Our process tools need steady cooling water, and many sites have no house water that is cold or clean enough.
We want a self-contained, air-cooled recirculating chiller that stands on the floor beside each tool and serves it in a closed circuit.

1. **Volume and price:** 3,000 a year. This is a middle-priced product: cost matters, but not at the expense of downtime.
2. **Cooling:** at least 2 kW taken from the tool with water at 20 °C in a 25 °C room, and at least 1.7 kW in a 40 °C room.
3. **Temperature:** any setting from 10 to 35 °C, held within ±0.2 K at steady load, also when the tool gives off no heat. The fluid is water or 15% glycol.
4. **Delivery:** 10 l/min at 4 bar or more. The tool's circuit is rated for 7 bar, which a shut valve in it must never exceed.
5. **Reserve:** at least 4 litres, filled from above without tools, with the level visible from the front.
6. **Connections, all at the rear:** supply and return for R 1/2 male fittings (ISO 7), a 1/4 drain, and a nine-pin D-sub serial port.
7. **Power:** 230 V, 50 Hz, single phase, through the site's detachable IEC 60320 C13 cords. These allow 10 A in every condition.
8. **Space:** at most 500 mm wide, 600 mm deep and 800 mm high over everything that sticks out. Front, sides and rear stand free for air.
9. **Moving:** at most 60 kg dry. One person rolls it and parks it.
10. **Dust:** workshop air is dusty. The operator cleans whatever catches the dust from the front, without tools.
11. **Safety:** non-flammable refrigerant only. A 12 mm test finger must reach no moving or live part.
12. **Service:** wearing parts of the pump are changed from outside with hand tools, without opening the refrigerant circuit.

The designer's answer:

## What 2 kW and 4 bar add up to

At 10 l/min, 2 kW warms the water by 2,000 / (0.167 × 4,186) = 2.9 K. The pump motor can put up to 0.55 kW into the same water, so the refrigeration must lift at least 2.55 kW.

I choose R407C, which is non-flammable, and a rotary compressor of 16 cm³. With evaporation at 10 °C and condensation at 50 °C it gives 16 cm³ × 48/s × 0.9 × 26.6 kg/m³ × 158 kJ/kg = 2.9 kW. That leaves 2.35 kW for the tool.

The 10 A cord is the tightest limit. Compressor 4.4 A, pump 3.8 A, fan 0.8 A and controls 0.3 A make 9.3 A.

## Four choices that shape the machine

| Choice | Taken | Rejected, sized at the brief's limits |
|---|---|---|
| Holding ±0.2 K | Compressor always runs; two stepper valves trade cold liquid against hot gas | On/off: with no load, 2.35 kW moves 4 l through 0.4 K in 3 s, far too fast to cycle a compressor. Electric heater: 2.35 kW more is another 10 A |
| Pump | Regenerative turbine, 72 mm impeller at 2,850 rpm | Centrifugal: 4 bar at a head of 0.5 u² needs 28 m/s, a 190 mm wheel |
| Heat exchanger | Brazed plates, 0.25 m² | Coil in the tank: at about 500 W/m²K and 8 K it needs 0.73 m², or 18 m of 12.7 mm tube, which displaces 2.3 l of the water |
| Tank | On a deck above the machinery | On the floor beside the pump: the water falls below the pump's axis once its level drops some 50 mm |

## Heavy things low, water high

Pump and compressor stand on the base. The tank floor is about 0.3 m above the pump's axis, so the pump is always flooded. The filler comes out through a sloping console, and a window in the front panel shows the level.

The evaporator stands directly behind the rear panel, so its return port is also the customer's connection. The electrical box lies beside the tank, above the pump.

A 2 mm base, two 1.5 mm posts, the condenser's end plates, a 1.2 mm deck, two rails and the rear panel form the frame. The side panels slide onto tongues of the posts, so no screw shows along their front edges.

## Getting 3.9 kW out through a dusty room

The condenser rejects 2.9 kW plus about 0.95 kW of compressor power. With 0.3 m³/s the air warms by 3,900 / (0.3 × 1.2 × 1,005) = 11 K.

Air enters at the front, where the operator can pull off a magnetic filter. It passes three rows of fins with 5.5 m² and a 280 mm fan. It leaves through 105 side louvres (about 3 × 74 mm clear) and 416 rear slots (26 × 3.5 or 4 mm). Together these are 0.064 m², so the air leaves at about 4.7 m/s. Another 21 louvres vent the electrical box. A top outlet would lose its place to tank and electrics.

A receiver keeps spare liquid out of the coil. I estimate 25 bar in a 40 °C room. A separate switch drops the compressor's relay at 29 bar without the controller.

## A pump that must not burst the tool

The impeller runs with 0.1 mm on each side and floats on its key, so that it centres itself. These gaps need clean water. The strainer in the filler has slots 1.5 mm wide and stops only coarse dirt, and the returning water is not strained, so both the fill and the tool's circuit must be clean. A return strainer must be added unless the buyer can vouch for the tools' circuits; none is in the model yet.

A turbine pump's pressure climbs as flow falls, so a relief valve leads from delivery back to suction. Its spring gives 21.7 N on a 7 mm seat: 21.7 / 38.5 mm² = 5.6 bar. Half a millimetre of lift adds about 0.3 bar.

Four long bolts hold cover and casing from the rear. A hatch with two screws gives access to them, and to the impeller and shaft seal behind.

## Materials and processes at 3,000 a year

Moulds pay for the front covers, the tank and the fan. The frame stays in bent sheet, which needs no dies of its own.

| Pieces | Material | Process | What it asks of the shape |
|---|---|---|---|
| Base, posts, deck, bed, rear panel, box | Galvanised DX51D, 1 to 2 mm | Punch, bend | Inner radius of one thickness, relieved corners |
| Sides, top cover | Steel DC01, 1 mm | Punch, bend, powder coat | 0.3 mm in the fits for powder |
| Fascia, front panel, filter frame | ABS V0, 3 mm | Injection mould | 1° draft, 1.6 mm ribs |
| Tank | HDPE, 3.5 mm nominal | Blow mould | Large edge radii, split at its middle |
| Cap, strainer | PP | Injection mould | Even walls |
| Fan | PP-GF30 on a brass bush | Overmould | The nut clamps brass only |
| Condenser | Aluminium fins, copper tubes | Press, bend, expand | 7.5 mm tubes in 7.8 mm holes, opened to 7.9 |
| Evaporator | Stainless 316 plates, 304 fittings | Stamp, turn, furnace braze | 0.1 mm braze gaps |
| Pump casing, cover, manifold | Brass CW617N | Forge, machine | 3° draft, 1.5 mm stock |
| Impeller, barbs | Brass C360 | Turn; mill the vanes | Bar sizes |
| Refrigerant pipes | Copper | Bend, torch braze | One radius per tube size |
| Jackets | Foam | Mould | 1° draft on the evaporator's |

I buy the compressor, both motors, valves, receiver, drier, sensors, shaft seal, hoses, castors and switchgear.

## Order of assembly

1. Press studs into the base; fit castors, pump and compressor.
2. Fit the posts and lower in the brazed condenser with its receiver.
3. Lower in the evaporator with its valves and pipes, braze the last joints, and lag the cold parts.
4. Fit fan unit and deck. Push the delivery hose and the loose outlet manifold together, then close the rear panel.
5. Strap down the jacketed tank and connect its hoses.
6. Fit the front panel and the partly wired electrical box, then run the harnesses to motors, valves and sensors.
7. Fit console, hatch, sides, top cover, strainer, cap and filter.

## Check against the brief

| Need | Verdict |
|---|---|
| 1. Volume, price | Processes suit 3,000 a year; not costed yet: that needs a priced parts list, and the downtime an endurance test of the pump |
| 2. Cooling | 2.35 kW calculated at 25 °C; about 2.0 kW estimated at 40 °C. To be tested |
| 3. 10 to 35 °C, ±0.2 K | To be tested. Fluid met: brass, copper, stainless steel, EPDM, HDPE and PP stand water and inhibited 15% glycol |
| 4. Delivery | Designed for 4.4 bar at 10 l/min, which a test of the pump's curve has yet to show. Relief opens at 5.6 bar; the peak with a shut valve is to be tested |
| 5. Reserve | Met: 145 × 241 × 121 mm inside up to the high mark, less rounded edges, is about 4.1 l. Cap turned by hand |
| 6. Connections | Met: both water ports have parallel 1/2 threads that take R 1/2 fittings; drain 1/4; D-sub |
| 7. 10 A | Missed: 9.3 A rated, but an estimated 10.0 A in a 40 °C room at full pump load, to be measured on the first unit, and about 11 A there when the mains is 10% low. To stay within 10 A even then, the chiller may take only 9.0 A at 230 V. Compressor, fan and controls need 5.1 + 0.8 + 0.3 = 6.2 A of that, which leaves the pump 2.8 A: 550 W out of 644 VA, or 85%. The pump needs a more efficient motor of the same 0.55 kW, but a single-phase induction motor of this size doesn't reach 85%; where the rest can be saved has to be worked out. A 0.37 kW motor is too small: with a shut valve, 5.9 bar on two channels of 38 mm² at 33 mm radius takes 1.5 N·m, or 0.44 kW before friction |
| 8. Space | Met, within 500 × 600 × 800 mm: 389 mm over the grips, about 420 with castors and brake pedals swung out; 530 deep from drain to cap; 693 high |
| 9. Moving | Met: 53 kg of the 60 allowed; castors carry 4 × 30 kg, two have brakes |
| 10. Dust | Met: the filter pulls off by hand, and the coil's face behind it then lies open to a brush |
| 11. Safety | Refrigerant met: R407C. Vents met: 4 mm or less; the front grille is wider, but mesh and coil lie between it and the fan. The hatch's 72 mm ring round the drain ends 11 mm from the pump's cover, too close for the finger. Spare holes in the rear panel, up to 38 mm, are closed only by 0.25 mm film: to be tested with the finger. Film can be pushed in, but the finger is only 80 mm long: the pump's shaft, the nearest moving part in the open, is over 200 mm from these holes, and the mains terminals are boxed or capped |
| 12. Service | Missed for the motor's bearings; met for impeller and shaft seal, through the rear hatch. For the bearings the whole motor must come out through the same opening. How a spanner gets to its four foot bolts has to be worked out, and so has its way out: it must rise 13 mm and move 10 mm toward the compressor to pass the opening's edges, but the lagged suction pipe stands only 5 mm from its terminal box |

Weak spots that stay open:

- The blown tank may thin to about 1.1 mm in its lower front corners; its parison must be made thicker there.
- Noise is unproven, and a 280 mm fan at 2,400 rpm may be loud; it must be measured, and the buyer asked for a limit.
- Refrigerant charge, pipe vibration, compressor mounts and side panel stiffness are calculated, not measured; the first unit must confirm them.
- The base is no drip tray; the buyer has to say whether the chiller needs one.

The model below still has the 3.8 A pump motor, and neither access to the foot bolts nor the motor's way out is settled in it. All three hold up its release.

design.py (build123d, millimetres) builds the pieces and their assembly, and ends with product, the parts list, where each made piece names the folder of its shop programs. Part 1 of 7:

FILE: design.py
"""Air-cooled recirculating chiller of the 2.6 kW class; with its high-pressure turbine pump, 2.3 kW reach the ports.

The rear face is y = 0 and the console faces +y. Right is +x, the side of the tank and the compressor.
Panels and pipes share the cabinet's datum, so that their holes and ends come from one list of sizes.
"""
from functools import cache
from math import copysign, cos, hypot, radians, sin, tan

from build123d import *


X, Y, Z, O = Vector(1, 0, 0), Vector(0, 1, 0), Vector(0, 0, 1), Vector(0, 0, 0)
CUT, BOTH = Mode.SUBTRACT, (1, -1)

# Cabinet
WIDTH, DEPTH, HEIGHT = 377, 500, 660
HALF = WIDTH / 2
SKIN, FRAME_T, STAY_T, POST_T, BASE_T = 1, 1.2, 1.5, 1.5, 2  # sheet gauges
COAT_ROOM = 0.3  # for the powder on two faces of a fit
WALL_X = HALF - SKIN
BASE_Z, BASE_FRONT, BASE_SIDE_Z, BASE_REAR_Z, BASE_FRONT_Z = 52, 475, 124, 76, 116
FLOOR = BASE_Z + BASE_T
REAR_IN = 2 * SKIN
TOP_FRONT, LIP_Z = 357, 644
HOOK_X, HOOK_W, HOOK_BACK, HOOK_JOG, HOOK_REACH = 168.5, 16, 40, 8, 10  # the hooks take the fascia's ledge between them
GUIDE_X, GUIDE_Y, GUIDE_L, GUIDE_W, GUIDE_H, GUIDE_LEAN = 186.5, 170, 280, 16, 11, 10
SIDE_FRONT, SIDE_Z, SIDE_TAB_Z, SIDE_TOP, RETURN_X = 449.5, 116, 100, 643.5, 168
SIDE_TABS, SIDE_RETURN_Z, SIDE_RIB_W, SIDE_RIB_Z, JOGGLE_Y, JOGGLE_Z, RETURN_NOTCH = ((6, 60), (408, 444)), 109, 8, (129, 587), (5, 350.5), 634, (174, 160, 368)
SHOULDER = ((362, SIDE_TOP), (SIDE_FRONT, 597))
LOUVRE_L, LOUVRE_W, LOUVRE_H, LOUVRE_PITCH, LOUVRES, LOUVRE_Y, LOUVRE_ROWS = 80, 10, 4, 15, 21, 52, (228, 338, 518)
GRIP_L, GRIP_H, GRIP_HOLE, GRIP_DEPTH, GRIP_BARB, GRIP_Y, GRIP_Z = 108, 24, (103, 20), 18, 30, (88, 294), 615
GRIP_RIM, GRIP_BAR, GRIP_WALL, GRIP_RELIEF, GRIP_PLAY = 3.5, 6, 2, 1.2, 0.3
GRIP_CATCH = SKIN + COAT_ROOM + 0.1  # from the rim to the barbs
CASTOR_X, CASTOR_Y, WHEEL_D, CASTOR_W, TRAIL, CASTOR_TURN = 154, (46, 445), 50, 38, 16, 35
BRAKE_PIVOT, BRAKE_L, BRAKE_W, BRAKE_LUG, BRAKE_THROW = Vector(0, -39, -9), 16, 14, 6, 20  # on the front castors
POST_FRONT, POST_X, POST_TOP = BASE_FRONT - BASE_T, 184, 586
POST_IN, POST_UPPER, POST_STEP, POST_UPPER_X = POST_FRONT - POST_T, 486, 449, 162  # its upper flange stands nearer the front panel
TENON_Z, TENON_L, TENON_H, TENON_LEAD, TENON_SLOT, TENON_EAR = (270, 435, 565), 10, 12, 2, (POST_T + COAT_ROOM + 0.2, 13), (3, 36, 12)  # the posts' tongues, and their slots in the side panels
DECK_Z, DECK_REAR, DECK_X, DECK_LIP_Z, DECK_LIP_FRONT, DECK_EAR = 425, 235, 177, 404, 398, 20
RAIL_Z, RAIL_H, RAIL_FRONT, RAIL_HOLE, RAIL_BAR, RAIL_WINDOW, RAIL_WINDOW_Y = 388, 66, 292, 24, 25.5, (95, 36), (85, 195)
RIVET_X, RIVET_PITCH, RIVET_D, RIVET_HOLE, RIVET_HEAD, RIVET_CONE = 155, 42, 3.2, 3.3, 5.8, 120  # ISO 15980

# Holes, threads and stock
CLEAR, CLINCH_HOLE = {3: 3.4, 4: 4.5, 5: 5.5, 6: 6.6, 8: 8.5}, {5: 6.4, 6: 8.7}
RC_HALF, G_3_8, G_1_4, M10, M5, M4_THREAD = (20.955, 1.814), (16.662, 1.337), (13.157, 1.337), (10, 1), (5, 0.8), (4, 0.7)  # ISO 7, 228 and 261: diameter, pitch
TAP_DRILL, DRILL_POINT, BREAK = {RC_HALF: 18.65, G_3_8: 15, G_1_4: 11.8, M10: 9, M5: 4.2, M4_THREAD: 3.3}, 0.3, 0.3
FORGE_DRAFT, STOCK, CAST_STOCK, GASKET_T, LOCK_T = 3, 1.5, 0.5, 1.5, 0.5

# Rear face. Columns of slots: middle x, lowest z, count
SLOT_L, SLOT_H, SLOT_PITCH, HATCH_SLOT_H, HATCH_PITCH = 26, 3.5, 6, 4, 7
REAR_SLOTS = [(-40, 435, 16), (-10, 435, 16), (20, 435, 16), (50, 435, 32), *[(x, 321, 15) for x in (-131, -101, -10, 20, 50, 80)],
              (130, 339, 12), (160, 339, 2), (130, 176, 18), (160, 176, 18)]
HATCH_SLOTS = [(-132, 82, 2), (-132, 166, 19), (-102, 194, 15), (-72, 194, 15), (-42, 82, 2), (-42, 166, 19), *[(x, 82, 31) for x in (-12, 18, 48, 78)]]
HATCH_X, HATCH_Z, HATCH_LIP_X, HATCH_TONGUES, HATCH_TONGUE_H = (-167, 97.5), (73, 302), (-144, 90), (105, 274), 50
HATCH_SLIT, HATCH_SLIT_X, HATCH_JOGGLE = (7, 56), 102.5, (100, 105.5)  # the tongues step in at 20 degrees, through slits 2 wider
HATCH_HOOK_X, HATCH_SWING = 113, 15  # they hook behind the rear panel, and the hatch is swung shut
PUMP_OPENING, PUMP_OPENING_AT, REAR_FLANGE, REAR_FLANGE_TOP = (240, 225), (-27, 189.5), 14, 612
BLANK_PLATE, BLANK_AT, POWER_PLATE_X, POWER_PLATE_Z, POWER_PLATE_STEP = (42, 119), (-146, 583.5), (-167, -81), (427, 523), (-119, 516)
BOX_WINDOWS = [((72, 58), (-124, 471)), ((26, 88), (-147, 584))]  # behind the power plate and the blank plate
SPARE_THREADS, SPARE_JACK_D, SPARE_JACK_Z = [(13, 0, 633), (63, 0, 633)], 9, 638
FILM_T, OPTION_FILM, OPTION_AT = 0.25, (15, 58), Vector(-115.5, SKIN, 557.5)
OPTION_SLOT = (6, 48)  # for the socket of an option, behind its film
RING_AT, RING_D, RING_BORE, RING_HOLE, RING_H, RING_FLANGE = (-88, 0, 127), 88, 72, 78, 10, 6
SPARE_D, SPARE_SCREWS, LARGE_SPARE_D, LARGE_SPARE_SCREWS, LARGE_SPARE = 26, 33, 38, 54, (-30, SKIN, 548)
SPARES = [((-30, SKIN, 593), X), ((157, SKIN, 311), Z), ((140, SKIN, 147), Z)]  # with the line of their screw holes
NOTCH_X = -77
PORT_D, PORT_HOLE, PORT_PROUD, PORT_CHAMFER = 28, 30, 15, 0.8
WATER_PORT = (RC_HALF, 15, 19)
OUTLET, OUTLET_BOLTS = Vector(-54, REAR_IN, 394), 45
SWITCH, INLET, SERIAL = Vector(-145, 0, 472), Vector(-102, 0, 470), Vector(-115, SKIN, 611)
SWITCH_HOLE, INLET_HOLE, SERIAL_HOLE, ROCKER_THROW, ROCKER_PIVOT, BEZEL_L = (22, 44), (20, 28), (11, 19), 24, 1, 56
INLET_SCREWS, SERIAL_POSTS, SERIAL_PITCH, SERIAL_ROWS = 40, 25, 2.77, 2.84  # IEC 60320 C14 and DE-9
SERIAL_PINS = {  # a female DE-9: on its face, with the row of five uppermost, pin 1 is at the right
    **{pin: (SERIAL_ROWS / 2, SERIAL_PITCH * (pin - 3)) for pin in range(1, 6)}, **{pin: (-SERIAL_ROWS / 2, SERIAL_PITCH * (pin - 7.5)) for pin in range(6, 10)},
}
SOCKET_W, TERMINAL, SMALL_SOCKET, LARGE_SOCKET = 9.6, (604, 53), (567, 14), (540, 22.4)  # middle z, length
TERMINAL_PITCH, SOCKET_PITCH = 3.5, 4.2

# Front
FRONT_REAR, CORNER_R, PLASTIC, DRAFT, ROOT_R = 450.5, 12, 3, 1, 0.8
FILTER_Z, PANEL_Z = (103, 424), (426, 590)
SHELF_REAR = BASE_FRONT + 0.5  # the filter's shelves reach the base and the upper baffle, so that no air goes round the mesh
GRILLE_W, GRILLE_H, GRILLE_Z, GRILLE_CELLS, GRILLE_BAR = 304, 268, 263, (3, 12), 3
WINDOW_W, WINDOW_H, WINDOW_R, WINDOW_Z = 36, 115, 5, 513.5
LEVEL_MARKS, MARK_L, MARK_W, MARK_DEPTH = (475, 555), 10, 1.5, 0.4  # low and high, beside the window
RIB_T, RIB_H, PANEL_RIBS, TONGUE_W, TONGUE_H, TONGUE_T = 1.6, 6, (-120, -60, 0), 300, 4, 2
HOLD_L, HOLD_H, HOLD_PROUD, HOLD_R = 30, 24, 1.5, 16
MESH_T, MESH_PITCH, MESH_THREAD, MESH_HEM = 0.6, 4, 1.6, 6
MAGNET_D, MAGNET_H, MAGNET_X, MAGNET_Z, PEG_X, PEG_H, PEG_IN = 10, 3, 168, (150, 380), 173, 12, 5
CREST_Y, SLOPE, FASCIA_WALL, FASCIA_REAR, LEDGE_Y, LEDGE_Z, LEDGE_W = 404, 30, PLASTIC, TOP_FRONT + 0.7, 335, 650, 320
FASCIA_EDGE = [(FRONT_REAR, PANEL_Z[1]), (FRONT_REAR, SHOULDER[1][1]), (SHOULDER[0][0], LIP_Z), (FASCIA_REAR, LIP_Z)]
LEDGE_TOP = [(FASCIA_REAR, HEIGHT), (353, LEDGE_Z + FASCIA_WALL), (LEDGE_Y, LEDGE_Z + FASCIA_WALL), (LEDGE_Y - 1.85, LEDGE_Z)]
CONSOLE = Plane((0, CREST_Y, HEIGHT), -X, (0, sin(radians(SLOPE)), cos(radians(SLOPE)))).location
TANK_X, NECK_DOWN = 83, 47
NECK = CONSOLE * Pos(-TANK_X, -NECK_DOWN)
NECK_D, NECK_HOLE, BOSS_D, BOSS_H, BOSS_FLARE = 94, 100, 118, 1, 30
NECK_THREAD, THREAD_LOW, NECK_TOP = (98, 3), 22, 31  # three turns
CAP_D, CAP_LOW, CAP_TOP, CAP_WALL, CAP_FLUTES, FLUTE_R, FLUTE_DEPTH, CAP_BEAD = 104, 11, 36, 3, 30, 6.5, 0.9, (1.2, 1.5)
DOME_D, DOME_H, CAP_BAR, SCOOP_R, SCOOP_DEPTH = 80, 6, 15, 42, 17
SEAT_R, BREATHER, RIM_T, STRAINER_H, STRAINER_WALL, SIEVE_SLOT, SIEVE_PITCH = 43, (3, 0.6), 2, 42, 1.5, (10, 1.5), (12, 4)
RIM_D = 94  # the crests of the cap's thread, on 94.75, pass over the strainer's rim
PANEL = CONSOLE * Pos(96.5, -57, -2)  # floor of the key panel's recess
PANEL_W, PANEL_H, OVERLAY_T, BOARD_T, DISPLAY_H = 119, 74, 0.25, 1.6, 8
OVERLAY, KEY_H, KEY_R, KEY_RISE, LAMP_HOLE = (PANEL_W - 0.6, PANEL_H - 0.6, 2), 11, 2, 0.3, 4
BOARD_DOWN, KEY_HOLE = 8.4, 10  # the switches, 8.6 high as soldered, end 0.1 under the keys, which work at 0.35 of travel and 3 to 5 N
LENS, LENS_T, LENS_Y = (110, 45, 2), 0.25, 12.5  # a clear film under the overlay shuts its windows
DISPLAYS = [(25, 22.5, 53, 17), (30.5, 1, 42, 13)]  # the windows: x, y, width, height
MODULES = [(50.3, 19, 15.24), (40.2, 12.8, 10.16)]  # standard 0.56 and 0.39 inch displays behind them: width, height, rows of pins
DIGITS, DIGIT_SLANT, SEGMENT_W = 4, 8, 1.2
LAMPS = [(-48.5, 27 - 10.5 * k) for k in range(3)]
KEYS = [(-44.5, -23, 19), *[(-21 + 21 * k, -23, 15) for k in range(4)]]  # x, y, width

# Tank and hoses
TANK_W, TANK_FRONT, TANK_TOP, TANK_WALL, TANK_FOAM, TANK_DRAW_Y = 152, 488, 600, 3.5, 5, 275
TANK_REAR, TANK_LOW = DECK_REAR + TANK_FOAM, DECK_Z + TANK_FOAM
TANK_CORNER, TANK_SHOULDER, TANK_EDGE, NECK_BORE = 27, 60, 24, NECK_D - 2 * TANK_WALL
LAND_D, LAND_H, LAND_FLARE, LAND_HOLE = 34, 2, 15, 44  # flat lands for the welded tails, and the holes round them in jacket and deck
BAND_Y, BAND_W, BAND_FOOT, BAND_MITRE, BAND_TAB = 351, 24, 20, 17, 38
BAND_Z, BAND_X = TANK_TOP + 0.7 * TANK_FOAM, [TANK_X - s * (TANK_W / 2 + TANK_FOAM) for s in BOTH]  # it squeezes the jacket by 30%
STRAP_X, STRAP_W, STRAP_RISER, STRAP_MITRE, STRAP_Z = 125, 30, 330, 38, BAND_Z + FRAME_T
RAMP_W, RAMP_H, RAMP_Y = 100, 12, TANK_FRONT - TANK_CORNER + (TANK_CORNER + TANK_FOAM) * tan(radians(22.5))
LEVEL_RIB_Y, LEVEL_RIB_H, LEVEL_RIB_DRAFT = DEPTH - PLASTIC - 2.5, 14, 35  # it brings the water up to the window, with room to grow when warm
HOSE_BORE, HOSE_D, BARB_L, BARB_HEX = 16, 24, 26, 6
HOSE_R, ELBOW_R, OFFSET_R = 85, 30, 65  # a free bend keeps three diameters on its inside; the two tighter ones are moulded in
BARB_FLATS, BARB_BORE, BARB_STUD, RIDGES, RIDGE_H, RIDGE_ROOT, UNDERCUT = 22, 11, 11, (8, 14, 20), 0.6, 2, 3
FOAM_T, HOSE_BARE, FEED_BARE, SUCTION_BARE = 6, (21, 21), 10, 12  # lagging keeps what is cold from sweating
WRAP_T, TAPE_W = 4, 30
TAIL_D, TAIL_FLANGE, TAIL_T, TAIL_WINDOW = 17, 28, 2.5, 14
NECK_SEAL = (NECK_D - 1, 112, 1.5)  # bore, outside, thickness
LEVEL, LEVEL_HOLE, STEM_L, FLOAT_H, FLOAT_RISE = Vector(TANK_X, 320, TANK_TOP), 25, 155, 22, 10

# Condenser with 5.5 m2 of fins; the fan draws air in through filter and coil, and blows it out at sides and rear
# 0.3 m3/s against 110 Pa at 2400 rpm. The receiver keeps the coil drained: 18 bar in a 25 C room and 25 bar in a 40 C room, subcooled by 5 K
COIL_Y, COIL_Z, COIL_H, COIL_X, COIL_FLANGE_X, COIL_SCREW_X, COIL_PLATE_Z = 437.5, 262, 300, 150, 169, 161, (100, 422)
FIN_T, FIN_PITCH, FINS, FIN_W = 0.15, 2, 150, 21.4
TUBE_D, TUBE_WALL, TUBE_PITCH, TUBES, TUBE_END, BEND_D, BEND_WALL = 7.9, 0.38, 25, 12, 158, 7, 0.6
LACED_D, LACED_WALL, LACING_HOLE, BULLET_STOP = 7.5, 0.4, 7.8, 3  # the hairpins are laced with 0.3 of play, and then expanded 0.1 tight
HAIRPIN_LEG, BEND_LEG = 313, 14
SHROUD_FRONT, BAFFLE_W, BAFFLE_T = COIL_Y - 22.5, 56, 8  # the deck squeezes the two upper baffles by 26%
ROW_PITCH, FINNED_L = TUBE_PITCH * cos(radians(30)), (FINS - 1) * FIN_PITCH + FIN_T
SHROUD_Y, STAY_Y, FAN_D, FAN_GAP, FAN_Y, BLADES, BLADE_CORNER, HUB_D = 360, 315, 280, 4, 335, 5, 14, 84
BLADE, BLADE_Z, BLADE_T, HUB_L = ((34, 21, -21, 3), (FAN_D / 2, 78, -52, 6)), (44, 4), 2.8, 48  # root and tip: radius, leading and trailing edge, camber
STAY_X, STAY_H, STAY_WINDOW, STAY_WINDOW_X, STAY_BORE, STAY_FLANGE = 168, 100, (86, 64), 93, 28, 18
ARM_W, ARM_EAR_Z = 28, (DECK_LIP_Z - 6, DECK_Z - 5)  # on its stay the motor rings at 69 Hz and above; the fan turns at 40
GUARD_R, GUARD_H, GUARD_EYE, GUARD_PITCH, GUARD_RINGS, GUARD_WIRE, GUARD_LEG = 145, 33, 166, 9.5, 14, 1.8, 3
FAN_SHAFT, FAN_FLAT, FAN_SEAT, FAN_BOSS_D, FAN_PCD = 8, 3, 18, 21, 70
FAN_BUSH_FLATS, FAN_BUSH_D, FAN_BUSH_END, FAN_BUSH_PROUD, FAN_PLAY, FAN_WASHER = 14, 13, 3, 0.5, 0.02, (5.3, 15, 2)  # the washer: DIN 7349
FAN_MOTOR_D, FAN_MOTOR_L, FAN_BEARING, FAN_BEARINGS = 92, 70, (8, 22, 7), (-70, -6)  # 608, and their places
AIR_GAP, STATOR_SLOTS, TOOTH_TIP = 0.3, 24, 2
FAN_ROTOR, FAN_STATOR = (48, -54, -20), (FAN_MOTOR_D - 4, 10, 4, 9)  # diameter, from, to; diameter, depth and width of a slot, end turns

# Evaporator with 0.25 m2 of plates
EVAP_X, EVAP_Y, EVAP_Z, EVAP_PORTS, EVAP_STUDS = 115, 12, 540, (46, 168), 76
PLATE_W, PLATE_L, PLATE_R, PLATE_T, PLATE_PITCH, PLATES, PLATE_RIM, PLATE_FLARE = 79, 201, 16.5, 0.5, 2, 20, 6.5, 15.5
CHEVRONS, CHEVRON_PITCH, CHEVRON_SPAN, CREST_W, PORT_LAND = 11, 12, 69, 3, 22
DIMPLES = [*[(0, y) for y in (-77, -62, 87)], *[(s * x, y) for s in BOTH for x, y in ((5, -90), (9, -70), (32, 62), (19, 69), (6, 76), (9, 94))]]
# The chevrons run out at the rim's bend. Between the brazed contacts no flat is over 11 across: 145 MPa at the 16 bar of a warm standstill
PLATE_BORE, COVER_T, COVER_HOLE, GAS_HOLE, STUD_HOLE, EVAP_PAD_T, EVAP_PAD_W = 16, 2, 18, 14, 6, 8, 83
NOZZLE_D, NOZZLE_L, NOZZLE_FOOT, RETURN_BORE, SENSOR_BOSS_L, STUD_D, STUD_THREAD, STUD_UNDERCUT = 22, 18, COVER_T - 0.1, 15, 10, 12, 7.4, 1.5
PACK, PLATE_GAP = COVER_T + PLATES * PLATE_PITCH, PLATE_PITCH - PLATE_T  # ten like channels for water, and nine between them for the refrigerant
EVAP_FRONT, JACKET_H = EVAP_Y + PACK + COVER_T, PACK + COVER_T + EVAP_PAD_T
PAD_FACE = EVAP_FRONT + EVAP_PAD_T
WATER_X, GAS_X = (EVAP_X + s * EVAP_PORTS[0] / 2 for s in BOTH)
HIGH_Z, LOW_Z = (EVAP_Z + s * EVAP_PORTS[1] / 2 for s in BOTH)

# Compressor, valves and pipes
# 16 cm3 x 48 turns a second x 0.9 x 26.6 kg/m3 x 158 kJ/kg: 2.9 kW with R407C, evaporating at 10 C and condensing at 50 C; the pump gives back 0.55 kW at most
COMPRESSOR, ACCUMULATOR = Vector(105, 130, FLOOR), Vector(-67, 67, 0)
SHELL_D, DISCHARGE_TOP, SUCTION_TOP, FOOT_R, FOOT_ANGLES, FOOT_Z = 120, 305, 295, 85, (75, 195, 315), 18
GROMMET_H, GROMMET_LIP, SLEEVE_D, MOUNT_GAP = 30, 2, 9, 1.5  # the gap lies round and above each grommet: the sleeve only stops it in transport
SLEEVE_L = GROMMET_H + MOUNT_GAP
ACCUMULATOR_D, ACCUMULATOR_Z, ACCUMULATOR_STAY, INTAKE_PIPE = 56, (108, 126, 258, 276), (20, 215), (16, 1.5, 20)
RECEIVER, RECEIVER_D, RECEIVER_H, RECEIVER_WALL, RECEIVER_DOME = Vector(110, 278, FLOOR), 54, 82, 1.5, 14  # 0.15 l
RECEIVER_FOOT, RECEIVER_BOLTS, RECEIVER_PORT, RECEIVER_IN_Z = (20, 86, 2), 70, 32, 120
SHELL_BORE, CYLINDER_BORE, CYLINDER_Z, FLANGE_D, FLANGE_H, JOURNAL_D, OIL_FILM = SHELL_D - 6, 46, (50, 77), 80, 9, 16, 0.05
THROW, ECCENTRIC_D, SLIDE_ANGLE, SLIDE_T, SLIDE_L, SLIDE_SPRING_D = 4.5, 26, 105, 3.5, 24, 10
ROLLER_D, CYLINDER_MID = CYLINDER_BORE - 2 * (THROW + OIL_FILM), sum(CYLINDER_Z) / 2
SLIDE_TIP = ROLLER_D / 2 - THROW
SLIDE_SPRING_L = SHELL_BORE / 2 - 0.5 - SLIDE_TIP - SLIDE_L
REED_PORT, REED_PORT_D, REED_L, REED_T = Vector(22, -7), 7, 22, 0.4
COMPRESSOR_ROTOR, COMPRESSOR_STATOR = (60, 130, 220), (SHELL_BORE, 12, 5, 22)
LIQUID, COIL_PIPE, HOT, FEED, SUCTION = (6.35, 0.7, 12), (BEND_D, BEND_WALL, 12), (7.94, 0.75, 16), (9.52, 0.8, 18), (12.7, 0.8, 20)  # diameter, wall, bend radius
SOCKET, BRAZE_GAP, TEE_STOP, CROSS_STOP = 8, 0.1, 6, 8
HEADER_X, DRIER, DRIER_L = 176, Vector(168, 185, 150), 100
LOOP_TOP, HOT_LOOP_TOP, HOT_LOOP_Z, COLD_LOOP, LIQUID_Z = 390, 378, 220, Vector(-38, 180, 220), 80  # the loops take up the compressor's shake
CLIP_Z, CLIP_W, CLIP_T, CLIP_HOLE = RAIL_Z - RAIL_BAR, 10, 1.2, 4.8
VALVE_DOWN, VALVE_SIDE, NEEDLE_LIFT = 38, 34, 3
FEED_TEE, CROSS = Vector(50, 105, LOW_Z), Vector(20, 150, 572)
COLD_VALVE, HOT_VALVE = FEED_TEE + Z * (TEE_STOP + VALVE_DOWN), Vector(-5, FEED_TEE.Y, 516)
WELL, WELL_BORE, WELL_L = Vector(GAS_X, 77, HIGH_Z + (SUCTION[0] + HOT[0]) / 2), HOT[0] - 2 * HOT[1], 28
PROBE_END, LEAD_SLIT = WELL + Y * (WELL_L + 3), (4, 20)
LIQUID_TEE, SWITCH_TEE = (valve + Y * (VALVE_SIDE + TEE_STOP) for valve in (COLD_VALVE, HOT_VALVE))
# With both valves and the hot gas pipe in clips, no pipe rings under 60 Hz; compressor and pump turn at 48
VALVE_D, VALVE_NECK, VALVE_CLIP_DOWN = 15, 16, 9.5
P_CLIP_W, P_CLIP_T, P_CLIP_TAIL, LINER_W, LINER_T, LINER_SQUEEZE = 9, 0.5, 5, 11, 1.2, 0.15  # DIN 3016
BRACKET_T, BRACKET_Z, BRACKET_EDGE, BRACKET_BOSS_X, BRACKET_BOSS_Z, BRACKET_BOSS_L, BRACKET_EAR = 2, 476, 8, (EVAP_X - 26, EVAP_X), 490, 10, (80, 503)
BRACKET_REAR, BRACKET_FRONT = EVAP_FRONT + BRACKET_BOSS_L, FEED_TEE.Y - VALVE_D / 2 - LINER_T - P_CLIP_T
BRACKET_PORT, CLIP_STANDOFF_D, HOT_CLIP_D, HOT_CLIP_Z = (M4_THREAD, 7.5, 9), 7.1, 8, 413

# Pump; lengths run from the motor's flange toward the rear
PUMP_X, PUMP_Y, BED_Z, MOTOR_AXIS, MOTOR_FEET, MOTOR_FOOT_Y = -88, 84, 64, 71, (112, 90), 90  # IEC 71 frame
BED_X, BED_Y, BED_STUD_X = (94, 76, 67.5), (105, 243), 86  # the hat section's brim, foot and crown
PUMP_MOTOR_D, PUMP_MOTOR_L, PUMP_BEARING, PUMP_BEARINGS = 117, 170, (15, 35, 11), (-166, -15)  # 6202, and their places
PUMP_ROTOR, PUMP_STATOR = (58, -122, -47), (110, 13, 4.5, 24)
COWL_D, COWL_Z, COWL_T, COWL_MESH, COOLING_FAN_D, COOLING_FAN_Z, COOLING_BLADES = 138, (-205, -152), 0.8, 9, 122, (-196, -174), 7
MOTOR_BOX, MOTOR_BOX_Y, MOTOR_BOX_Z, PUMP_CAPACITOR = (66, 100), (46, 100), -78, (35, 65)
PUMP_D, PUMP_PCD, LUG_D, SPIGOT_D, SPIGOT_L, SPIGOT_PLAY, SHAFT_D = 98, 100, 18, 80, 5, 0.06, 12
LANTERN_L, LANTERN_D, LANTERN_LUG_D, WEEP_W, WEEP_H = 22, 89, 15, 18, 12
CASING_L, PUMP_COVER_T, COVER_SPIGOT_D, COVER_SPIGOT_L, SHAFT_ROOM = 38, 10, 84, 10, (16, 3)
O_RING_Z, O_RING_GROOVE = -4.5, (2.65, 1.55)  # for a cord of 2: width, depth
IMPELLER_D, IMPELLER_T, SIDE_PLAY, TIP_PLAY, KEY_W, KEYWAY_W, KEYWAY = 72, 8, 0.1, 0.15, 4, 4.05, SHAFT_D / 2 + 1.8
VANES, VANE_T, VANE_WEB, CELL_ROOT, CELL_FILLET, BALANCE_D, BALANCE_R = 36, 1.5, 1.2, 29, 1, 3, 11
CHANNEL_R, CHANNEL_W, CHANNEL_DEPTH, CHANNEL_FILLET = 33, 12, 3.5, 3
CHAMBER_TOP = CASING_L - COVER_SPIGOT_L
CHAMBER = CHAMBER_TOP - IMPELLER_T - 2 * SIDE_PLAY
SHAFT_HOLE, SEAL_D, SEAL_ROOM, SEAL_FLOOR, SEAL_FACE, SEAL_BACK = 15, 24, 28, -2, 3, 16
PUMP_PORT_X, PUMP_PORT_Z, PUMP_PORT_TOP, PORT_BLOCK_T, DRAIN_DOWN, DRAIN_BORE, DRAIN_L, BALL_Z = 17, 22, 76, 26, CHANNEL_R, 7, 37, 19
CHANNEL_END = (CHANNEL_R ** 2 - PUMP_PORT_X ** 2) ** 0.5
PUMP_PORT_DEPTH = PUMP_PORT_TOP - round(CHANNEL_END) - 2
RELIEF_X, RELIEF_Y, RELIEF_SPOT_FACE, RELIEF_BORE, RELIEF_SEAT, RELIEF_DRILLED, RELIEF_LIFT = -38, 56, 24, 7, 44.5, 52, 3
POPPET_FLATS, POPPET_L, POPPET_PIN, PIN_D, PLUG_FLATS, PLUG_HEAD, PLUG_STUD = 10, 11, 10, 5.5, 19, 6, 10
SPRING_D, SPRING_WIRE, SPRING_COILS, SPRING_FREE = 8, 1, 10, 33.5  # 22 N as fitted: the valve opens at 5.6 bar
SPRING_L = RELIEF_SEAT - POPPET_L - PLUG_STUD + GASKET_T
PUMP_L = LANTERN_L + CASING_L + PUMP_COVER_T
BARB_Y = PUMP_Y - LANTERN_L - PUMP_PORT_Z
MANIFOLD_L, MANIFOLD_DOWN, MANIFOLD_UP, MANIFOLD_BORE, MANIFOLD_NECK, MANIFOLD_BOSS, FLANGE_T = 60, 28, 22, 14, 22, 29, 8.5
MANIFOLD_CROSS = BARB_Y - REAR_IN
MANIFOLD_DRILLED, MANIFOLD_FEED = PORT_PROUD + MANIFOLD_CROSS + MANIFOLD_BORE / 2, MANIFOLD_DOWN - 2
# Tapped ports: thread, tapped depth, drilled depth
BARB_PORT, SUCTION_PORT, DRAIN_PORT = (G_3_8, 12, 15), (G_3_8, 12, 30), (G_1_4, 10, 12.5)
GAUGE_PORT, PROBE_PORT = (G_1_4, 11, MANIFOLD_UP - 2), (M10, 10, 16)
RELIEF_PORT = (G_1_4, 11, RELIEF_SEAT - DRILL_POINT * (TAP_DRILL[G_1_4] - RELIEF_BORE))
PAD_D, PAD_T, PAD_NOTCH = 88, 6, (22, 11 - DRAIN_DOWN, 10)  # the notch round the drain: width, top, radius

# Electrical box
BOX_IN, BOX_FRONT, BOX_FLOOR_X, BOX_TOP_X, BOX_RETURN_X = NOTCH_X - SKIN, 355, -180, -106, -102
BOARD_L, BOARD_W, BOARD_Y, BOARD_Z, STANDOFF = 200, 116, 104, 577, 8
GEAR_Z, GEAR_EARS, EAR_T, NOISE_FILTER_Y, RELAY_Y, FAN_CAPACITOR_Y = 472, 60, 2, 96, (204, 244, 284), 326
NOISE_FILTER, RELAY, FAN_CAPACITOR, SUPPLY_CASE = (50, 46, 28), (34, 48, 34), (22, 40, 30), (99, 82, 30)
RUN_CAPACITOR_D, RUN_CAPACITOR_H, LID_T, SWITCH_DEPTH, INLET_DEPTH, TAB_L = 45, 93, 2, 34, 16, 8
DIN_Y, DIN_L, DIN_W, DIN_BED, DIN_H, DIN_T, DIN_SCREWS = 154, 62, 35, 27, 7.5, 1, 25  # EN 60715 TH 35-7.5
BLOCK_W, BLOCK_L, BLOCK_H, FUSED_L, FUSE_LEVER, END_STOP, WIRE_ENTRY = 6.2, 77, 36.5, 56, (-11, 16, 52), (5.15, 55, 34), 4.4
BRIDGE_Y, BRIDGE_PIN, BAR_Z, BAR_W, BAR_T, CLAMP_Z = -13.5, (3, 1), 21.5, 3.6, 1.5, BLOCK_H - 4
SUPPLY, SUPPLY_SCREWS, SUPPLY_TAPPED, BUSH_D = Vector(BOX_IN, 300, 596), 55, 4, 22
STRIP_X, STRIP_W, STRIP_PITCH, STRIP_FOOT, SUPPLY_STRIP = 42, 14, 9.5, 5, 16
RELIEF_BUSH_D, RELIEF_BUSH_BORE, RELIEF_BUSH_L = 16, 8.6, 12
BOOT_H, BOOT_WALL, BOOT_SKIRT, BOOT_OUTLET, BOOT_OUTLET_Z = 44, 1.5, 10, 11, 33
RUN_CAPACITOR, BOX_FLOOR, LOOM_X, LUG_T = Vector(-30, 312, DECK_Z), DECK_Z + SKIN, -160, 0.8
SIGNAL_BUSH, CAPACITOR_BUSH, MOTOR_BUSH = Vector(BOX_IN, 250, 533), Vector(BOX_IN, RUN_CAPACITOR.Y, 544), Vector(LOOM_X, 80, BOX_FLOOR)
DISPLAY_BOARD, BOARD_R, BOARD_HOLE_D = (PANEL_W + 5, PANEL_H + 6), 2, 3.2
MOUNT_W, MOUNT_H, HEADER_H = 19, 4.5, 6
COMPRESSOR_LEAD, PUMP_LEAD, FAN_LEAD = Vector(22, -54, 290), Vector(-48, 106, -65), Vector(-51, 0, -18)  # where their cables leave them

# Tabs and terminals: the net, and its place on the unit
MOTORS = ("pump", "compressor", "fan")
INLET_TABS = {"L in": (-2, 7), "PE": (2, 0), "N in": (-2, -7)}
SWITCH_TABS = {"L in": (5, -14), "N in": (-5, -14), "L switched": (5, 14), "N switched": (-5, 14)}
FILTER_TABS = {"L switched": (15, 16), "N switched": (15, 0), "L": (-15, 16), "N": (-15, 0)}
ENTRIES = (-32, -22, 22, 32)
BLOCKS = {  # along the rail from the rear, and what goes into each entry
    "Earth terminal-1": ("PE", "PE fan", None, None), "Earth terminal-2": ("PE pump", "PE compressor", "PE supply", None),
    "Neutral terminal-1": ("N pump", "N compressor", None, "N"), "Neutral terminal-2": (None, None, "N fan", "N supply"),
    "Line terminal-1": (None, None, "L compressor", "L"),
    **{copy: (None, None, f"L {load}") for copy, load in (("Pump fuse terminal-1", "pump"), ("Fuse terminal-1", "fan"), ("Fuse terminal-2", "supply"))},
}
BARS = dict(zip(BLOCKS, ("Earth bar-1", "Earth bar-2", "Current bar-1", "Current bar-2", "Current bar-3")))
RELAY_TABS = {"plus": (8, 18), "minus": (-8, 18), "line": (0, 0), "load": (0, -17)}
CAPACITOR_TABS = {"neutral": (-5, 9), "main": (-5, -9), "spare": (5, 9), "start": (5, -9)}  # twin tabs on each pole
SUPPLY_TERMINALS = {net: (STRIP_X, STRIP_PITCH * k) for k, net in enumerate(("L supply", "N supply", "PE supply", "GND", "24V_IN"), -2)}
COILS = ("A", "B", "C", "D")
HEADERS = {  # on the Main board, from pin 1
    "J1": ("24V_IN", "GND"),
    "J2": ("+24V", "PUMP", "+24V", "COMPRESSOR", "+24V", "FAN"),
    "J3": ("+24V", *[f"COLD_{k}" for k in COILS]),
    "J4": ("+24V", *[f"HOT_{k}" for k in COILS]),
    "J5": ("+5V", "P_WATER", "GND", "T_OUTLET", "GND", "T_RETURN", "GND", "LEVEL", "GND"),
    "J6": ("+5V", "P_HIGH", "GND", "+5V", "P_LOW", "GND", "T_SUCTION", "GND"),
    "J7": ("+5V", "GND", "SCK", "GND", "MOSI", "MISO", "LOAD"),
    "J8": ("TXD", "RXD", "GND"),
}


def at(point, axis=Z, x=None):
    """The place whose z runs along axis."""
    return Plane(Vector(point), x_dir=x, z_dir=axis).location


def polar(r, angle, z=0):
    return Vector(r * cos(radians(angle)), r * sin(radians(angle)), z)


def spot(place, *point):
    return (place * Pos(*point)).position


def tube_at(row, k, x=0):
    """Condenser tube k, from below, of row 0 (rear) to 2; the middle row is staggered."""
    return Vector(x, COIL_Y + (row - 1) * ROW_PITCH, COIL_Z - COIL_H / 2 + TUBE_PITCH * (k + 0.25 + 0.5 * (row == 1)))


def clip_hole(d):
    """Where the screw of a P-clip round d meets the face that it lies on."""
    r = d / 2 + LINER_T + P_CLIP_T
    return at((r + P_CLIP_TAIL, -r, 0), Y)


# Places
PUMP = at((PUMP_X, PUMP_Y, BED_Z + MOTOR_AXIS), -Y, X)
CASING = PUMP * Pos(0, 0, LANTERN_L)
DRAIN = PUMP * Pos(0, -DRAIN_DOWN, PUMP_L)
PUMP_PORTS = [at((s * PUMP_PORT_X, PUMP_PORT_TOP, PUMP_PORT_Z), Y, X) for s in BOTH]  # on the casing: delivery, suction
RELIEF_MOUTH = at((RELIEF_X, RELIEF_Y, PUMP_PORT_Z), -X, Y)
RELIEF = CASING * RELIEF_MOUTH
MANIFOLD = at(OUTLET, Y, -X)
MANIFOLD_IN, MANIFOLD_GAUGE = at((0, -MANIFOLD_DOWN, MANIFOLD_CROSS), -Y, Z), at((0, MANIFOLD_UP, MANIFOLD_CROSS), Y, Z)  # on the manifold
BARB_SEATS = [CASING * p for p in PUMP_PORTS] + [MANIFOLD * MANIFOLD_IN]
PROBE_SEATS = [MANIFOLD * Pos(0, 0, MANIFOLD_L), at((WATER_X, EVAP_FRONT + SENSOR_BOSS_L, HIGH_Z), Y)]
ON_GASKET = Pos(0, 0, GASKET_T)
CYLINDER = Pos(COMPRESSOR) * Rot(0, 0, SLIDE_ANGLE)  # its x runs along the vane
VANE_HEEL = CYLINDER * at((SLIDE_TIP + SLIDE_L, 0, CYLINDER_MID), X)
EVAPORATOR = at((EVAP_X, EVAP_Y, EVAP_Z), Y, -X)
FAN_MOTOR = at((0, STAY_Y, COIL_Z), Y, X)
FAN = at((0, FAN_Y, COIL_Z), Y, X)
GUARD = at((0, SHROUD_Y - SKIN, COIL_Z), -Y, X + Z)
MAIN_BOARD = at((NOTCH_X - STANDOFF, BOARD_Y, BOARD_Z), -X, -Y)
DIN_RAIL = at((BOX_IN, DIN_Y, GEAR_Z), -X, -Y)
ON_RAIL = {copy: DIN_RAIL * Pos(BLOCK_W * ((len(BLOCKS) - 1) / 2 - k), 0) for k, copy in enumerate(BLOCKS)}
SOCKET_X = NOTCH_X - STANDOFF - BOARD_T - SOCKET_W / 2
SPARE_JACK = at((SOCKET_X, SKIN, SPARE_JACK_Z), -Y)
HOT_TEE = Vector(160, DECK_REAR + FRAME_T - STANDOFF + clip_hole(HOT_CLIP_D).position.Y, tube_at(0, TUBES - 1).Z)
VALVE_CLIPS = [at(valve - Z * VALVE_CLIP_DOWN, Z * s, X * s) for valve, s in zip((COLD_VALVE, HOT_VALVE), BOTH)]
HOT_CLIP = at((HOT_TEE.X, HOT_TEE.Y, HOT_CLIP_Z), Z, -X)
CLIP_STANDOFF = HOT_CLIP * clip_hole(HOT_CLIP_D) * Pos(0, 0, -STANDOFF)
BRACKET_BOSSES = [at((x, EVAP_FRONT, BRACKET_BOSS_Z), Y) for x in BRACKET_BOSS_X]
CASTORS = [Pos(s * CASTOR_X, y, BASE_Z) * Rot(0, 0, CASTOR_TURN + 180 * (s < 0)) for y in CASTOR_Y for s in BOTH]
AXLE = Vector(0, -TRAIL, WHEEL_D / 2 - BASE_Z)
FEET = [COMPRESSOR + polar(FOOT_R, a) for a in FOOT_ANGLES]
PUMP_BOLTS = [polar(PUMP_PCD / 2, a) for a in range(45, 360, 90)]
FAN_BOLTS = [polar(FAN_PCD / 2, a) for a in range(45, 360, 90)]
MOTOR_BOLTS = [Vector(PUMP_X + s * MOTOR_FEET[0] / 2, PUMP_Y + MOTOR_FOOT_Y + k * MOTOR_FEET[1] / 2, BED_Z) for s in BOTH for k in BOTH]
RETURN_MOUTH, OUTLET_MOUTH = Vector(WATER_X, -PORT_PROUD, HIGH_Z), OUTLET - Y * PORT_PROUD
STUDS = [Vector(EVAP_X, SKIN, EVAP_Z + s * EVAP_STUDS / 2) for s in BOTH]
PORT_BOLTS = [Vector(OUTLET.X + s * OUTLET_BOLTS / 2, SKIN, OUTLET.Z) for s in BOTH]
POST_STUDS = [Vector(s * 167, 462, BASE_Z) for s in BOTH]
BED_STUDS = [Vector(PUMP_X + s * BED_STUD_X, y, BASE_Z) for s in BOTH for y in (BED_Y[0] + 10, BED_Y[1] - 10)]
RECEIVER_STUDS = [RECEIVER + (0, s * RECEIVER_BOLTS / 2, -BASE_T) for s in BOTH]
JACK_POSTS = [SERIAL + Z * (s * SERIAL_POSTS / 2) for s in BOTH]
BOND_BOLT = Vector(174, 0, 415)
RIVETS = [Vector(s * RIVET_X, SKIN, RAIL_Z + k * RIVET_PITCH / 2) for s in BOTH for k in BOTH]
MAGNETS = [Vector(s * MAGNET_X, POST_FRONT, z) for s in BOTH for z in MAGNET_Z]
PANEL_SCREWS = [Vector(s * 171, POST_UPPER - POST_T, z) for s in BOTH for z in (462, 570)]
BOARD_HOLES = [(x, k * (BOARD_W / 2 - 5)) for x in (82, -6, -94) for k in BOTH] + [(82, 0), (-50, 0)]
DISPLAY_HOLES = [(s * 57, k * 35) for s in BOTH for k in BOTH] + [(0, -35)]
BARBS = [p * ON_GASKET for p in BARB_SEATS]
BALANCE_HOLES = [polar(BALANCE_R, a) for a in (60, 180, 300)]
BUSHES = [at(SIGNAL_BUSH, -X), at(MOTOR_BUSH)]
EARTH_STUDS = [(at((NOTCH_X, 48, 445), -X), SKIN), (at((-108, 104, DECK_Z)), SKIN), (at((-132, 185, DECK_Z)), SKIN), (at((-140, 80, BASE_Z)), BASE_T)]  # with their sheet
MOUNTS = {  # tie mounts: z off the wall, x along the cable
    **{name: at((LOOM_X, y, BOX_FLOOR), Z, Y) for name, y in (("floor front", 290), ("floor middle", 215), ("floor rear", 125))},
    **{name: at((x, REAR_IN, 344), Y, X) for name, x in (("rear left", -76), ("rear middle", -36), ("rear right", 104))},
    "base": at((BASE_T - WALL_X, 80, 105), X, Z),
    "wall front": at((NOTCH_X, 343, 606), X, Y), "wall middle": at((NOTCH_X, 195, 560), X, Y), "wall rear": at((NOTCH_X, 90, 545), X, Y),
    "wall low": at((NOTCH_X, 122, 460), X, Z), "wall top": at((NOTCH_X, 155, 600), X, Z),
    "strap": at((STRAP_X - 5, DECK_REAR + STRAP_MITRE / 2, STRAP_Z - STRAP_MITRE / 2), Z - Y, Z + Y) * Pos(-6, 0, FRAME_T),
}
GAS_SENSORS = [at(LIQUID_TEE + Z * TEE_STOP, Z, Y), at(CROSS + Y * CROSS_STOP, Y, Z)]
CUT_OUT = at(SWITCH_TEE + Z * TEE_STOP, Z, Y)

TANK_LANDS = [at((TANK_X, TANK_REAR - LAND_H, LOW_Z), -Y, X), at((TANK_X, TANK_DRAW_Y, TANK_LOW - LAND_H), -Z, Y)]  # return, draw-off
LEVEL_SOCKET, GAS_SOCKET, GAUGE_SOCKET, PROBE_SOCKET = (Pos(0, 0, z + HEADER_H) for z in (12, 48, 38, 14))  # on the sensors
COIL_SOCKET = at((0, -25 - HEADER_H, 27), -Y, X)
LOUVRE_SPOTS = [Vector(0, LOUVRE_Y + k * LOUVRE_PITCH, z) for z in LOUVRE_ROWS for k in range(LOUVRES)]
FIN_HOLES = [(0, tube_at(0, k).Z - COIL_Z) for k in range(TUBES)]
HAIRPINS = [((row, k), (row, k + 1)) for row in range(3) for k in range(0, TUBES, 2)]
RETURN_BENDS = [((row, k), (row, k + 1)) for row in range(3) for k in range(1, TUBES - 1, 2)] + [((0, 0), (1, 0)), ((1, TUBES - 1), (2, TUBES - 1))]

# Screws by what they hold: the face under the head, and the way the head looks
M4 = {
    "hatch": [at((-160, 0, z), -Y) for z in (124, 257)],
    "rear": [at((s * 133, SKIN, 65), -Y) for s in BOTH],
    "side rear": [at((s * 175, 0, z), -Y) for s in BOTH for z in (124, 388, 622)],
    "side foot": [at((s * HALF, y, 108), X * s) for s in BOTH for y in (50, 428)],
    "top": [at((s * 111, 0, 651), -Y) for s in BOTH],
    "coil low": [at((s * COIL_SCREW_X, BASE_FRONT, 110), Y) for s in BOTH],
    "coil high": [at((s * COIL_SCREW_X, POST_FRONT, 415), Y) for s in BOTH],
    "shroud": [at((s * COIL_SCREW_X, SHROUD_Y - SKIN, z), -Y) for s in BOTH for z in (150, 350)],
    "stay": [at((s * COIL_SCREW_X, SHROUD_Y - SKIN - STAY_T, COIL_Z), -Y) for s in BOTH],
    "stay feet": [at((s * COIL_SCREW_X, SHROUD_Y - SKIN - STAY_T, COIL_Z + k * 40), -Y) for s in BOTH for k in BOTH],
    "stay arm": [at((-DECK_X, STAY_Y - 9, RAIL_Z + RAIL_HOLE), -X)],
    "fan motor": [FAN_MOTOR * Pos(p + Z * STAY_T) for p in FAN_BOLTS],
    "deck": [at((s * 169, POST_FRONT, 437), Y) for s in BOTH],
    "rail": [at((s * (DECK_X + FRAME_T), y, RAIL_Z + RAIL_HOLE), X * s) for s in BOTH for y in (254, 282)],
    "strap": [at((STRAP_X - s * 8, DECK_REAR - FRAME_T, 413), -Y) for s in BOTH],
    "band": [at((BAND_X[0] - BAND_FOOT + 7, BAND_Y, DECK_Z + FRAME_T)), at((DECK_X + FRAME_T, BAND_Y, RAIL_Z + RAIL_HOLE), X)],
    "box floor": [at((x, y, DECK_Z + SKIN)) for x, y in ((-160, 260), (-160, 335))],
    "box side": [at((NOTCH_X + SKIN, 20, z), X) for z in (470, 610)],
    "gear": [at((BOX_IN - EAR_T, y, GEAR_Z + s * GEAR_EARS / 2), -X) for y in (NOISE_FILTER_Y, *RELAY_Y, FAN_CAPACITOR_Y) for s in BOTH],
    "terminal rail": [DIN_RAIL * Pos(s * DIN_SCREWS / 2, 0, DIN_T) for s in BOTH],
    "fascia": [at((x, 343, LEDGE_Z + FASCIA_WALL)) for x in (STRAP_X, -94)],
    "guard": [GUARD * Pos(polar(GUARD_EYE, a, GUARD_LEG)) for a in range(0, 360, 90)],
    "bracket": [p * Pos(0, 0, BRACKET_BOSS_L + BRACKET_T) for p in BRACKET_BOSSES],
    "bracket ear": [at((BOX_IN, *BRACKET_EAR), -X)],
    "valve clips": [p * clip_hole(VALVE_D) * Pos(0, 0, 2 * P_CLIP_T) for p in VALVE_CLIPS],
    "hot gas clip": [HOT_CLIP * clip_hole(HOT_CLIP_D) * Pos(0, 0, 2 * P_CLIP_T)],
}
M3 = {
    "blank": [at((-147, 0, z), -Y) for z in (530, 638)],
    "power": [at((x, 0, z), -Y) for x, z in ((-160, 517), (-99, 510), (-160, 433), (-90, 433))],
    "inlet": [at(INLET + (0, -3, s * INLET_SCREWS / 2), -Y) for s in BOTH],
    "board": [MAIN_BOARD * Pos(*p, BOARD_T) for p in BOARD_HOLES],
}
SUPPLY_HOLES = [at(SUPPLY + (SKIN, s * SUPPLY_SCREWS / 2, 0), X) for s in BOTH]
LOCKED = {  # toothed washers on the earth studs and on what fan and compressor shake
    "earth": [place * Pos(0, 0, t + LUG_T) for place, t in EARTH_STUDS],
    **{what: M4[what] for what in ("shroud", "stay", "stay feet", "stay arm", "fan motor", "guard", "bracket", "bracket ear", "valve clips", "hot gas clip")},
}


# ---------------------------------------------------------------- features

def across(axis, where):
    """The sketch plane square to X (y, z), Y (x, z) or Z (x, y)."""
    return Plane.YZ.offset(where) if axis == X else Plane.XZ.offset(-where) if axis == Y else Plane.XY.offset(where)


def outline(plane, points):
    """A sketch through corners (u, v) or (u, v, radius)."""
    with BuildSketch(plane) as sketch:
        Polygon(*[p[:2] for p in points], align=None)
        for u, v, r in (p for p in points if len(p) == 3):
            fillet(sketch.vertices().sort_by_distance((u, v, 0))[0], r)
    return sketch.sketch


def prism(axis, points, lo, hi, mode=Mode.ADD):
    extrude(outline(across(axis, min(lo, hi)), points), abs(hi - lo), dir=axis, mode=mode)


def block(xs, ys, zs, mode=Mode.ADD):
    prism(Z, [(xs[0], ys[0]), (xs[1], ys[0]), (xs[1], ys[1]), (xs[0], ys[1])], *zs, mode)


def rounded(plane, w, h, r=0, spots=((0, 0),)):
    with BuildSketch(plane) as sketch:
        with Locations(*spots):
            RectangleRounded(w, h, r) if r else Rectangle(w, h)
    return sketch.sketch


def pads(w, h, lo, hi, r=0, spots=((0, 0),), axis=Z, mode=Mode.ADD):
    """Rectangular pads or windows."""
    extrude(rounded(across(axis, min(lo, hi)), w, h, r, spots), abs(hi - lo), dir=axis, mode=mode)


def drafted(place, w, h, r, length, draft, mode=Mode.ADD):
    """A rounded pad or pocket that narrows along its place's z."""
    less = length * tan(radians(draft))
    loft([rounded(Plane(place), w, h, r), rounded(Plane(place).offset(length), w - 2 * less, h - 2 * less, r and r - less)], ruled=True, mode=mode)


def rods(d, places, lo, hi, mode=Mode.ADD):
    """Cylinders along the z of each place."""
    with Locations(*[(p if isinstance(p, Location) else Pos(p)) * Pos(0, 0, (lo + hi) / 2) for p in places]):
        Cylinder(d / 2, abs(hi - lo), mode=mode)


def holes(d, places, lo=-6, hi=0.5):
    rods(d, places, lo, hi, CUT)


def collars(places, under, d=4):
    """Extruded and tapped holes in a sheet whose far face lies so far under the screws' heads."""
    rods(d + SKIN, places, -under - (1.2 if d > 3 else 1), -under)
    holes(d, places, -under - 2)


def turn(profile, place=Pos(), mode=Mode.ADD):
    """Revolves corners (r, z) about the place's z."""
    revolve(outline(Plane(place * Plane.XZ.location), profile), Axis(place), mode=mode)


def drilled(d, place, depth):
    """A blind hole that ends in the drill's point."""
    turn([(0, 0), (d / 2, 0), (d / 2, -depth), (0, -depth - DRILL_POINT * d)], place, CUT)


def tapped(port, place, chamfer=BREAK):
    size, depth, drill_depth = port
    r = size[0] / 2
    drilled(TAP_DRILL[size], place, drill_depth)
    turn([(0, 0), (r + chamfer, 0), (r, -chamfer), (r, -depth), (0, -depth)], place, CUT)


def closed(profile, r=0):
    """A turned profile, shut at the radius r."""
    return [(r, profile[0][1]), *profile, (r, profile[-1][1])]


def rim(faces):
    edges = [e for face in faces for e in face.edges()]
    return [e for e in edges if edges.count(e) == 1]


def roots(part):
    """The sharp inside corners of a moulding, where a rib, boss or wall stands on another face."""
    sides = {}
    for face in part.faces():
        for edge in face.edges():
            sides.setdefault(edge, []).append((face, edge))
    found = []
    for (a, edge), (b, _) in (pair for pair in sides.values() if len(pair) == 2):
        if a.normal_at(edge @ 0.5).cross(b.normal_at(edge @ 0.5)).dot(edge % 0.5) < -0.6:
            found.append(edge)
    return ShapeList(found)


def hexagon(flats, lo, hi, mode=Mode.ADD):
    with BuildSketch(Plane.XY.offset(lo)) as sketch:
        RegularPolygon(flats / 2, 6, major_radius=False)
    extrude(sketch.sketch, hi - lo, mode=mode)


def header(pins, place):
    """A JST XH socket on a bought unit, with its mouth at the place."""
    w, h = 2.5 * pins + 2.5, 5.9
    extrude(rounded(Plane(place), w + 1.6, h + 1.6, 0.5), -HEADER_H - 1)
    extrude(rounded(Plane(place), w, h), 0.8 - HEADER_H, mode=CUT)


def fold(axis, line, t, lo, hi):
    """A bent strip, with its metal left of the line and inner radii of one thickness."""
    points = [Vector(p) for p in line]
    ways = [(b - a).normalized() for a, b in zip(points, points[1:])]
    near, far = [], []
    for p, a, b in zip(points, ways[:1] + ways, ways + ways[-1:]):
        q, bend = p + Z.cross(a + b) * (t / (1 + a.dot(b))), a.cross(b).Z
        radii = ((), ()) if abs(bend) < 1e-9 else ((2 * t,), (t,)) if bend > 0 else ((t,), (2 * t,))
        near.append((p.X, p.Y, *radii[0]))
        far.append((q.X, q.Y, *radii[1]))
    prism(axis, near + far[::-1], lo, hi)


def slots(columns, height, pitch):
    with Locations(*[(x, SKIN, z + k * pitch) for x, z, count in columns for k in range(count)]):
        Box(SLOT_L, 4 * SKIN, height, mode=CUT)


def pipe(size, *points):
    """A bent tube through its corners."""
    d, wall, radius = size
    points = [Vector(p) for p in points]
    with BuildPart() as part:
        with BuildLine() as path:
            FilletPolyline(*points, radius=radius)
        with BuildSketch(Plane(points[0], z_dir=points[1] - points[0])):
            Circle(d / 2)
            Circle(d / 2 - wall, mode=CUT)
        sweep(path=path.wire())
    return part.part


def u_tube(d, wall, leg):
    with BuildPart() as part:
        with BuildSketch() as section:
            with Locations((TUBE_PITCH / 2, 0)):
                Circle(d / 2)
                Circle(d / 2 - wall, mode=CUT)
        revolve(section.sketch, Axis.Y, 180)
        ends = [X * (s * TUBE_PITCH / 2) for s in BOTH]
        rods(d, ends, 0, leg)
        holes(d - 2 * wall, ends, 0, leg)
    return part.part


def ring(bore, outside, length):
    with BuildPart() as part:
        rods(outside, [O], 0, length)
        if bore:
            holes(bore, [O], 0, length)
    return part.part


def mirrored(piece):
    with BuildPart() as part:
        mirror(piece, Plane.YZ)
    return part.part


def right(places):
    return [p for p in places if p.position.X > 0]
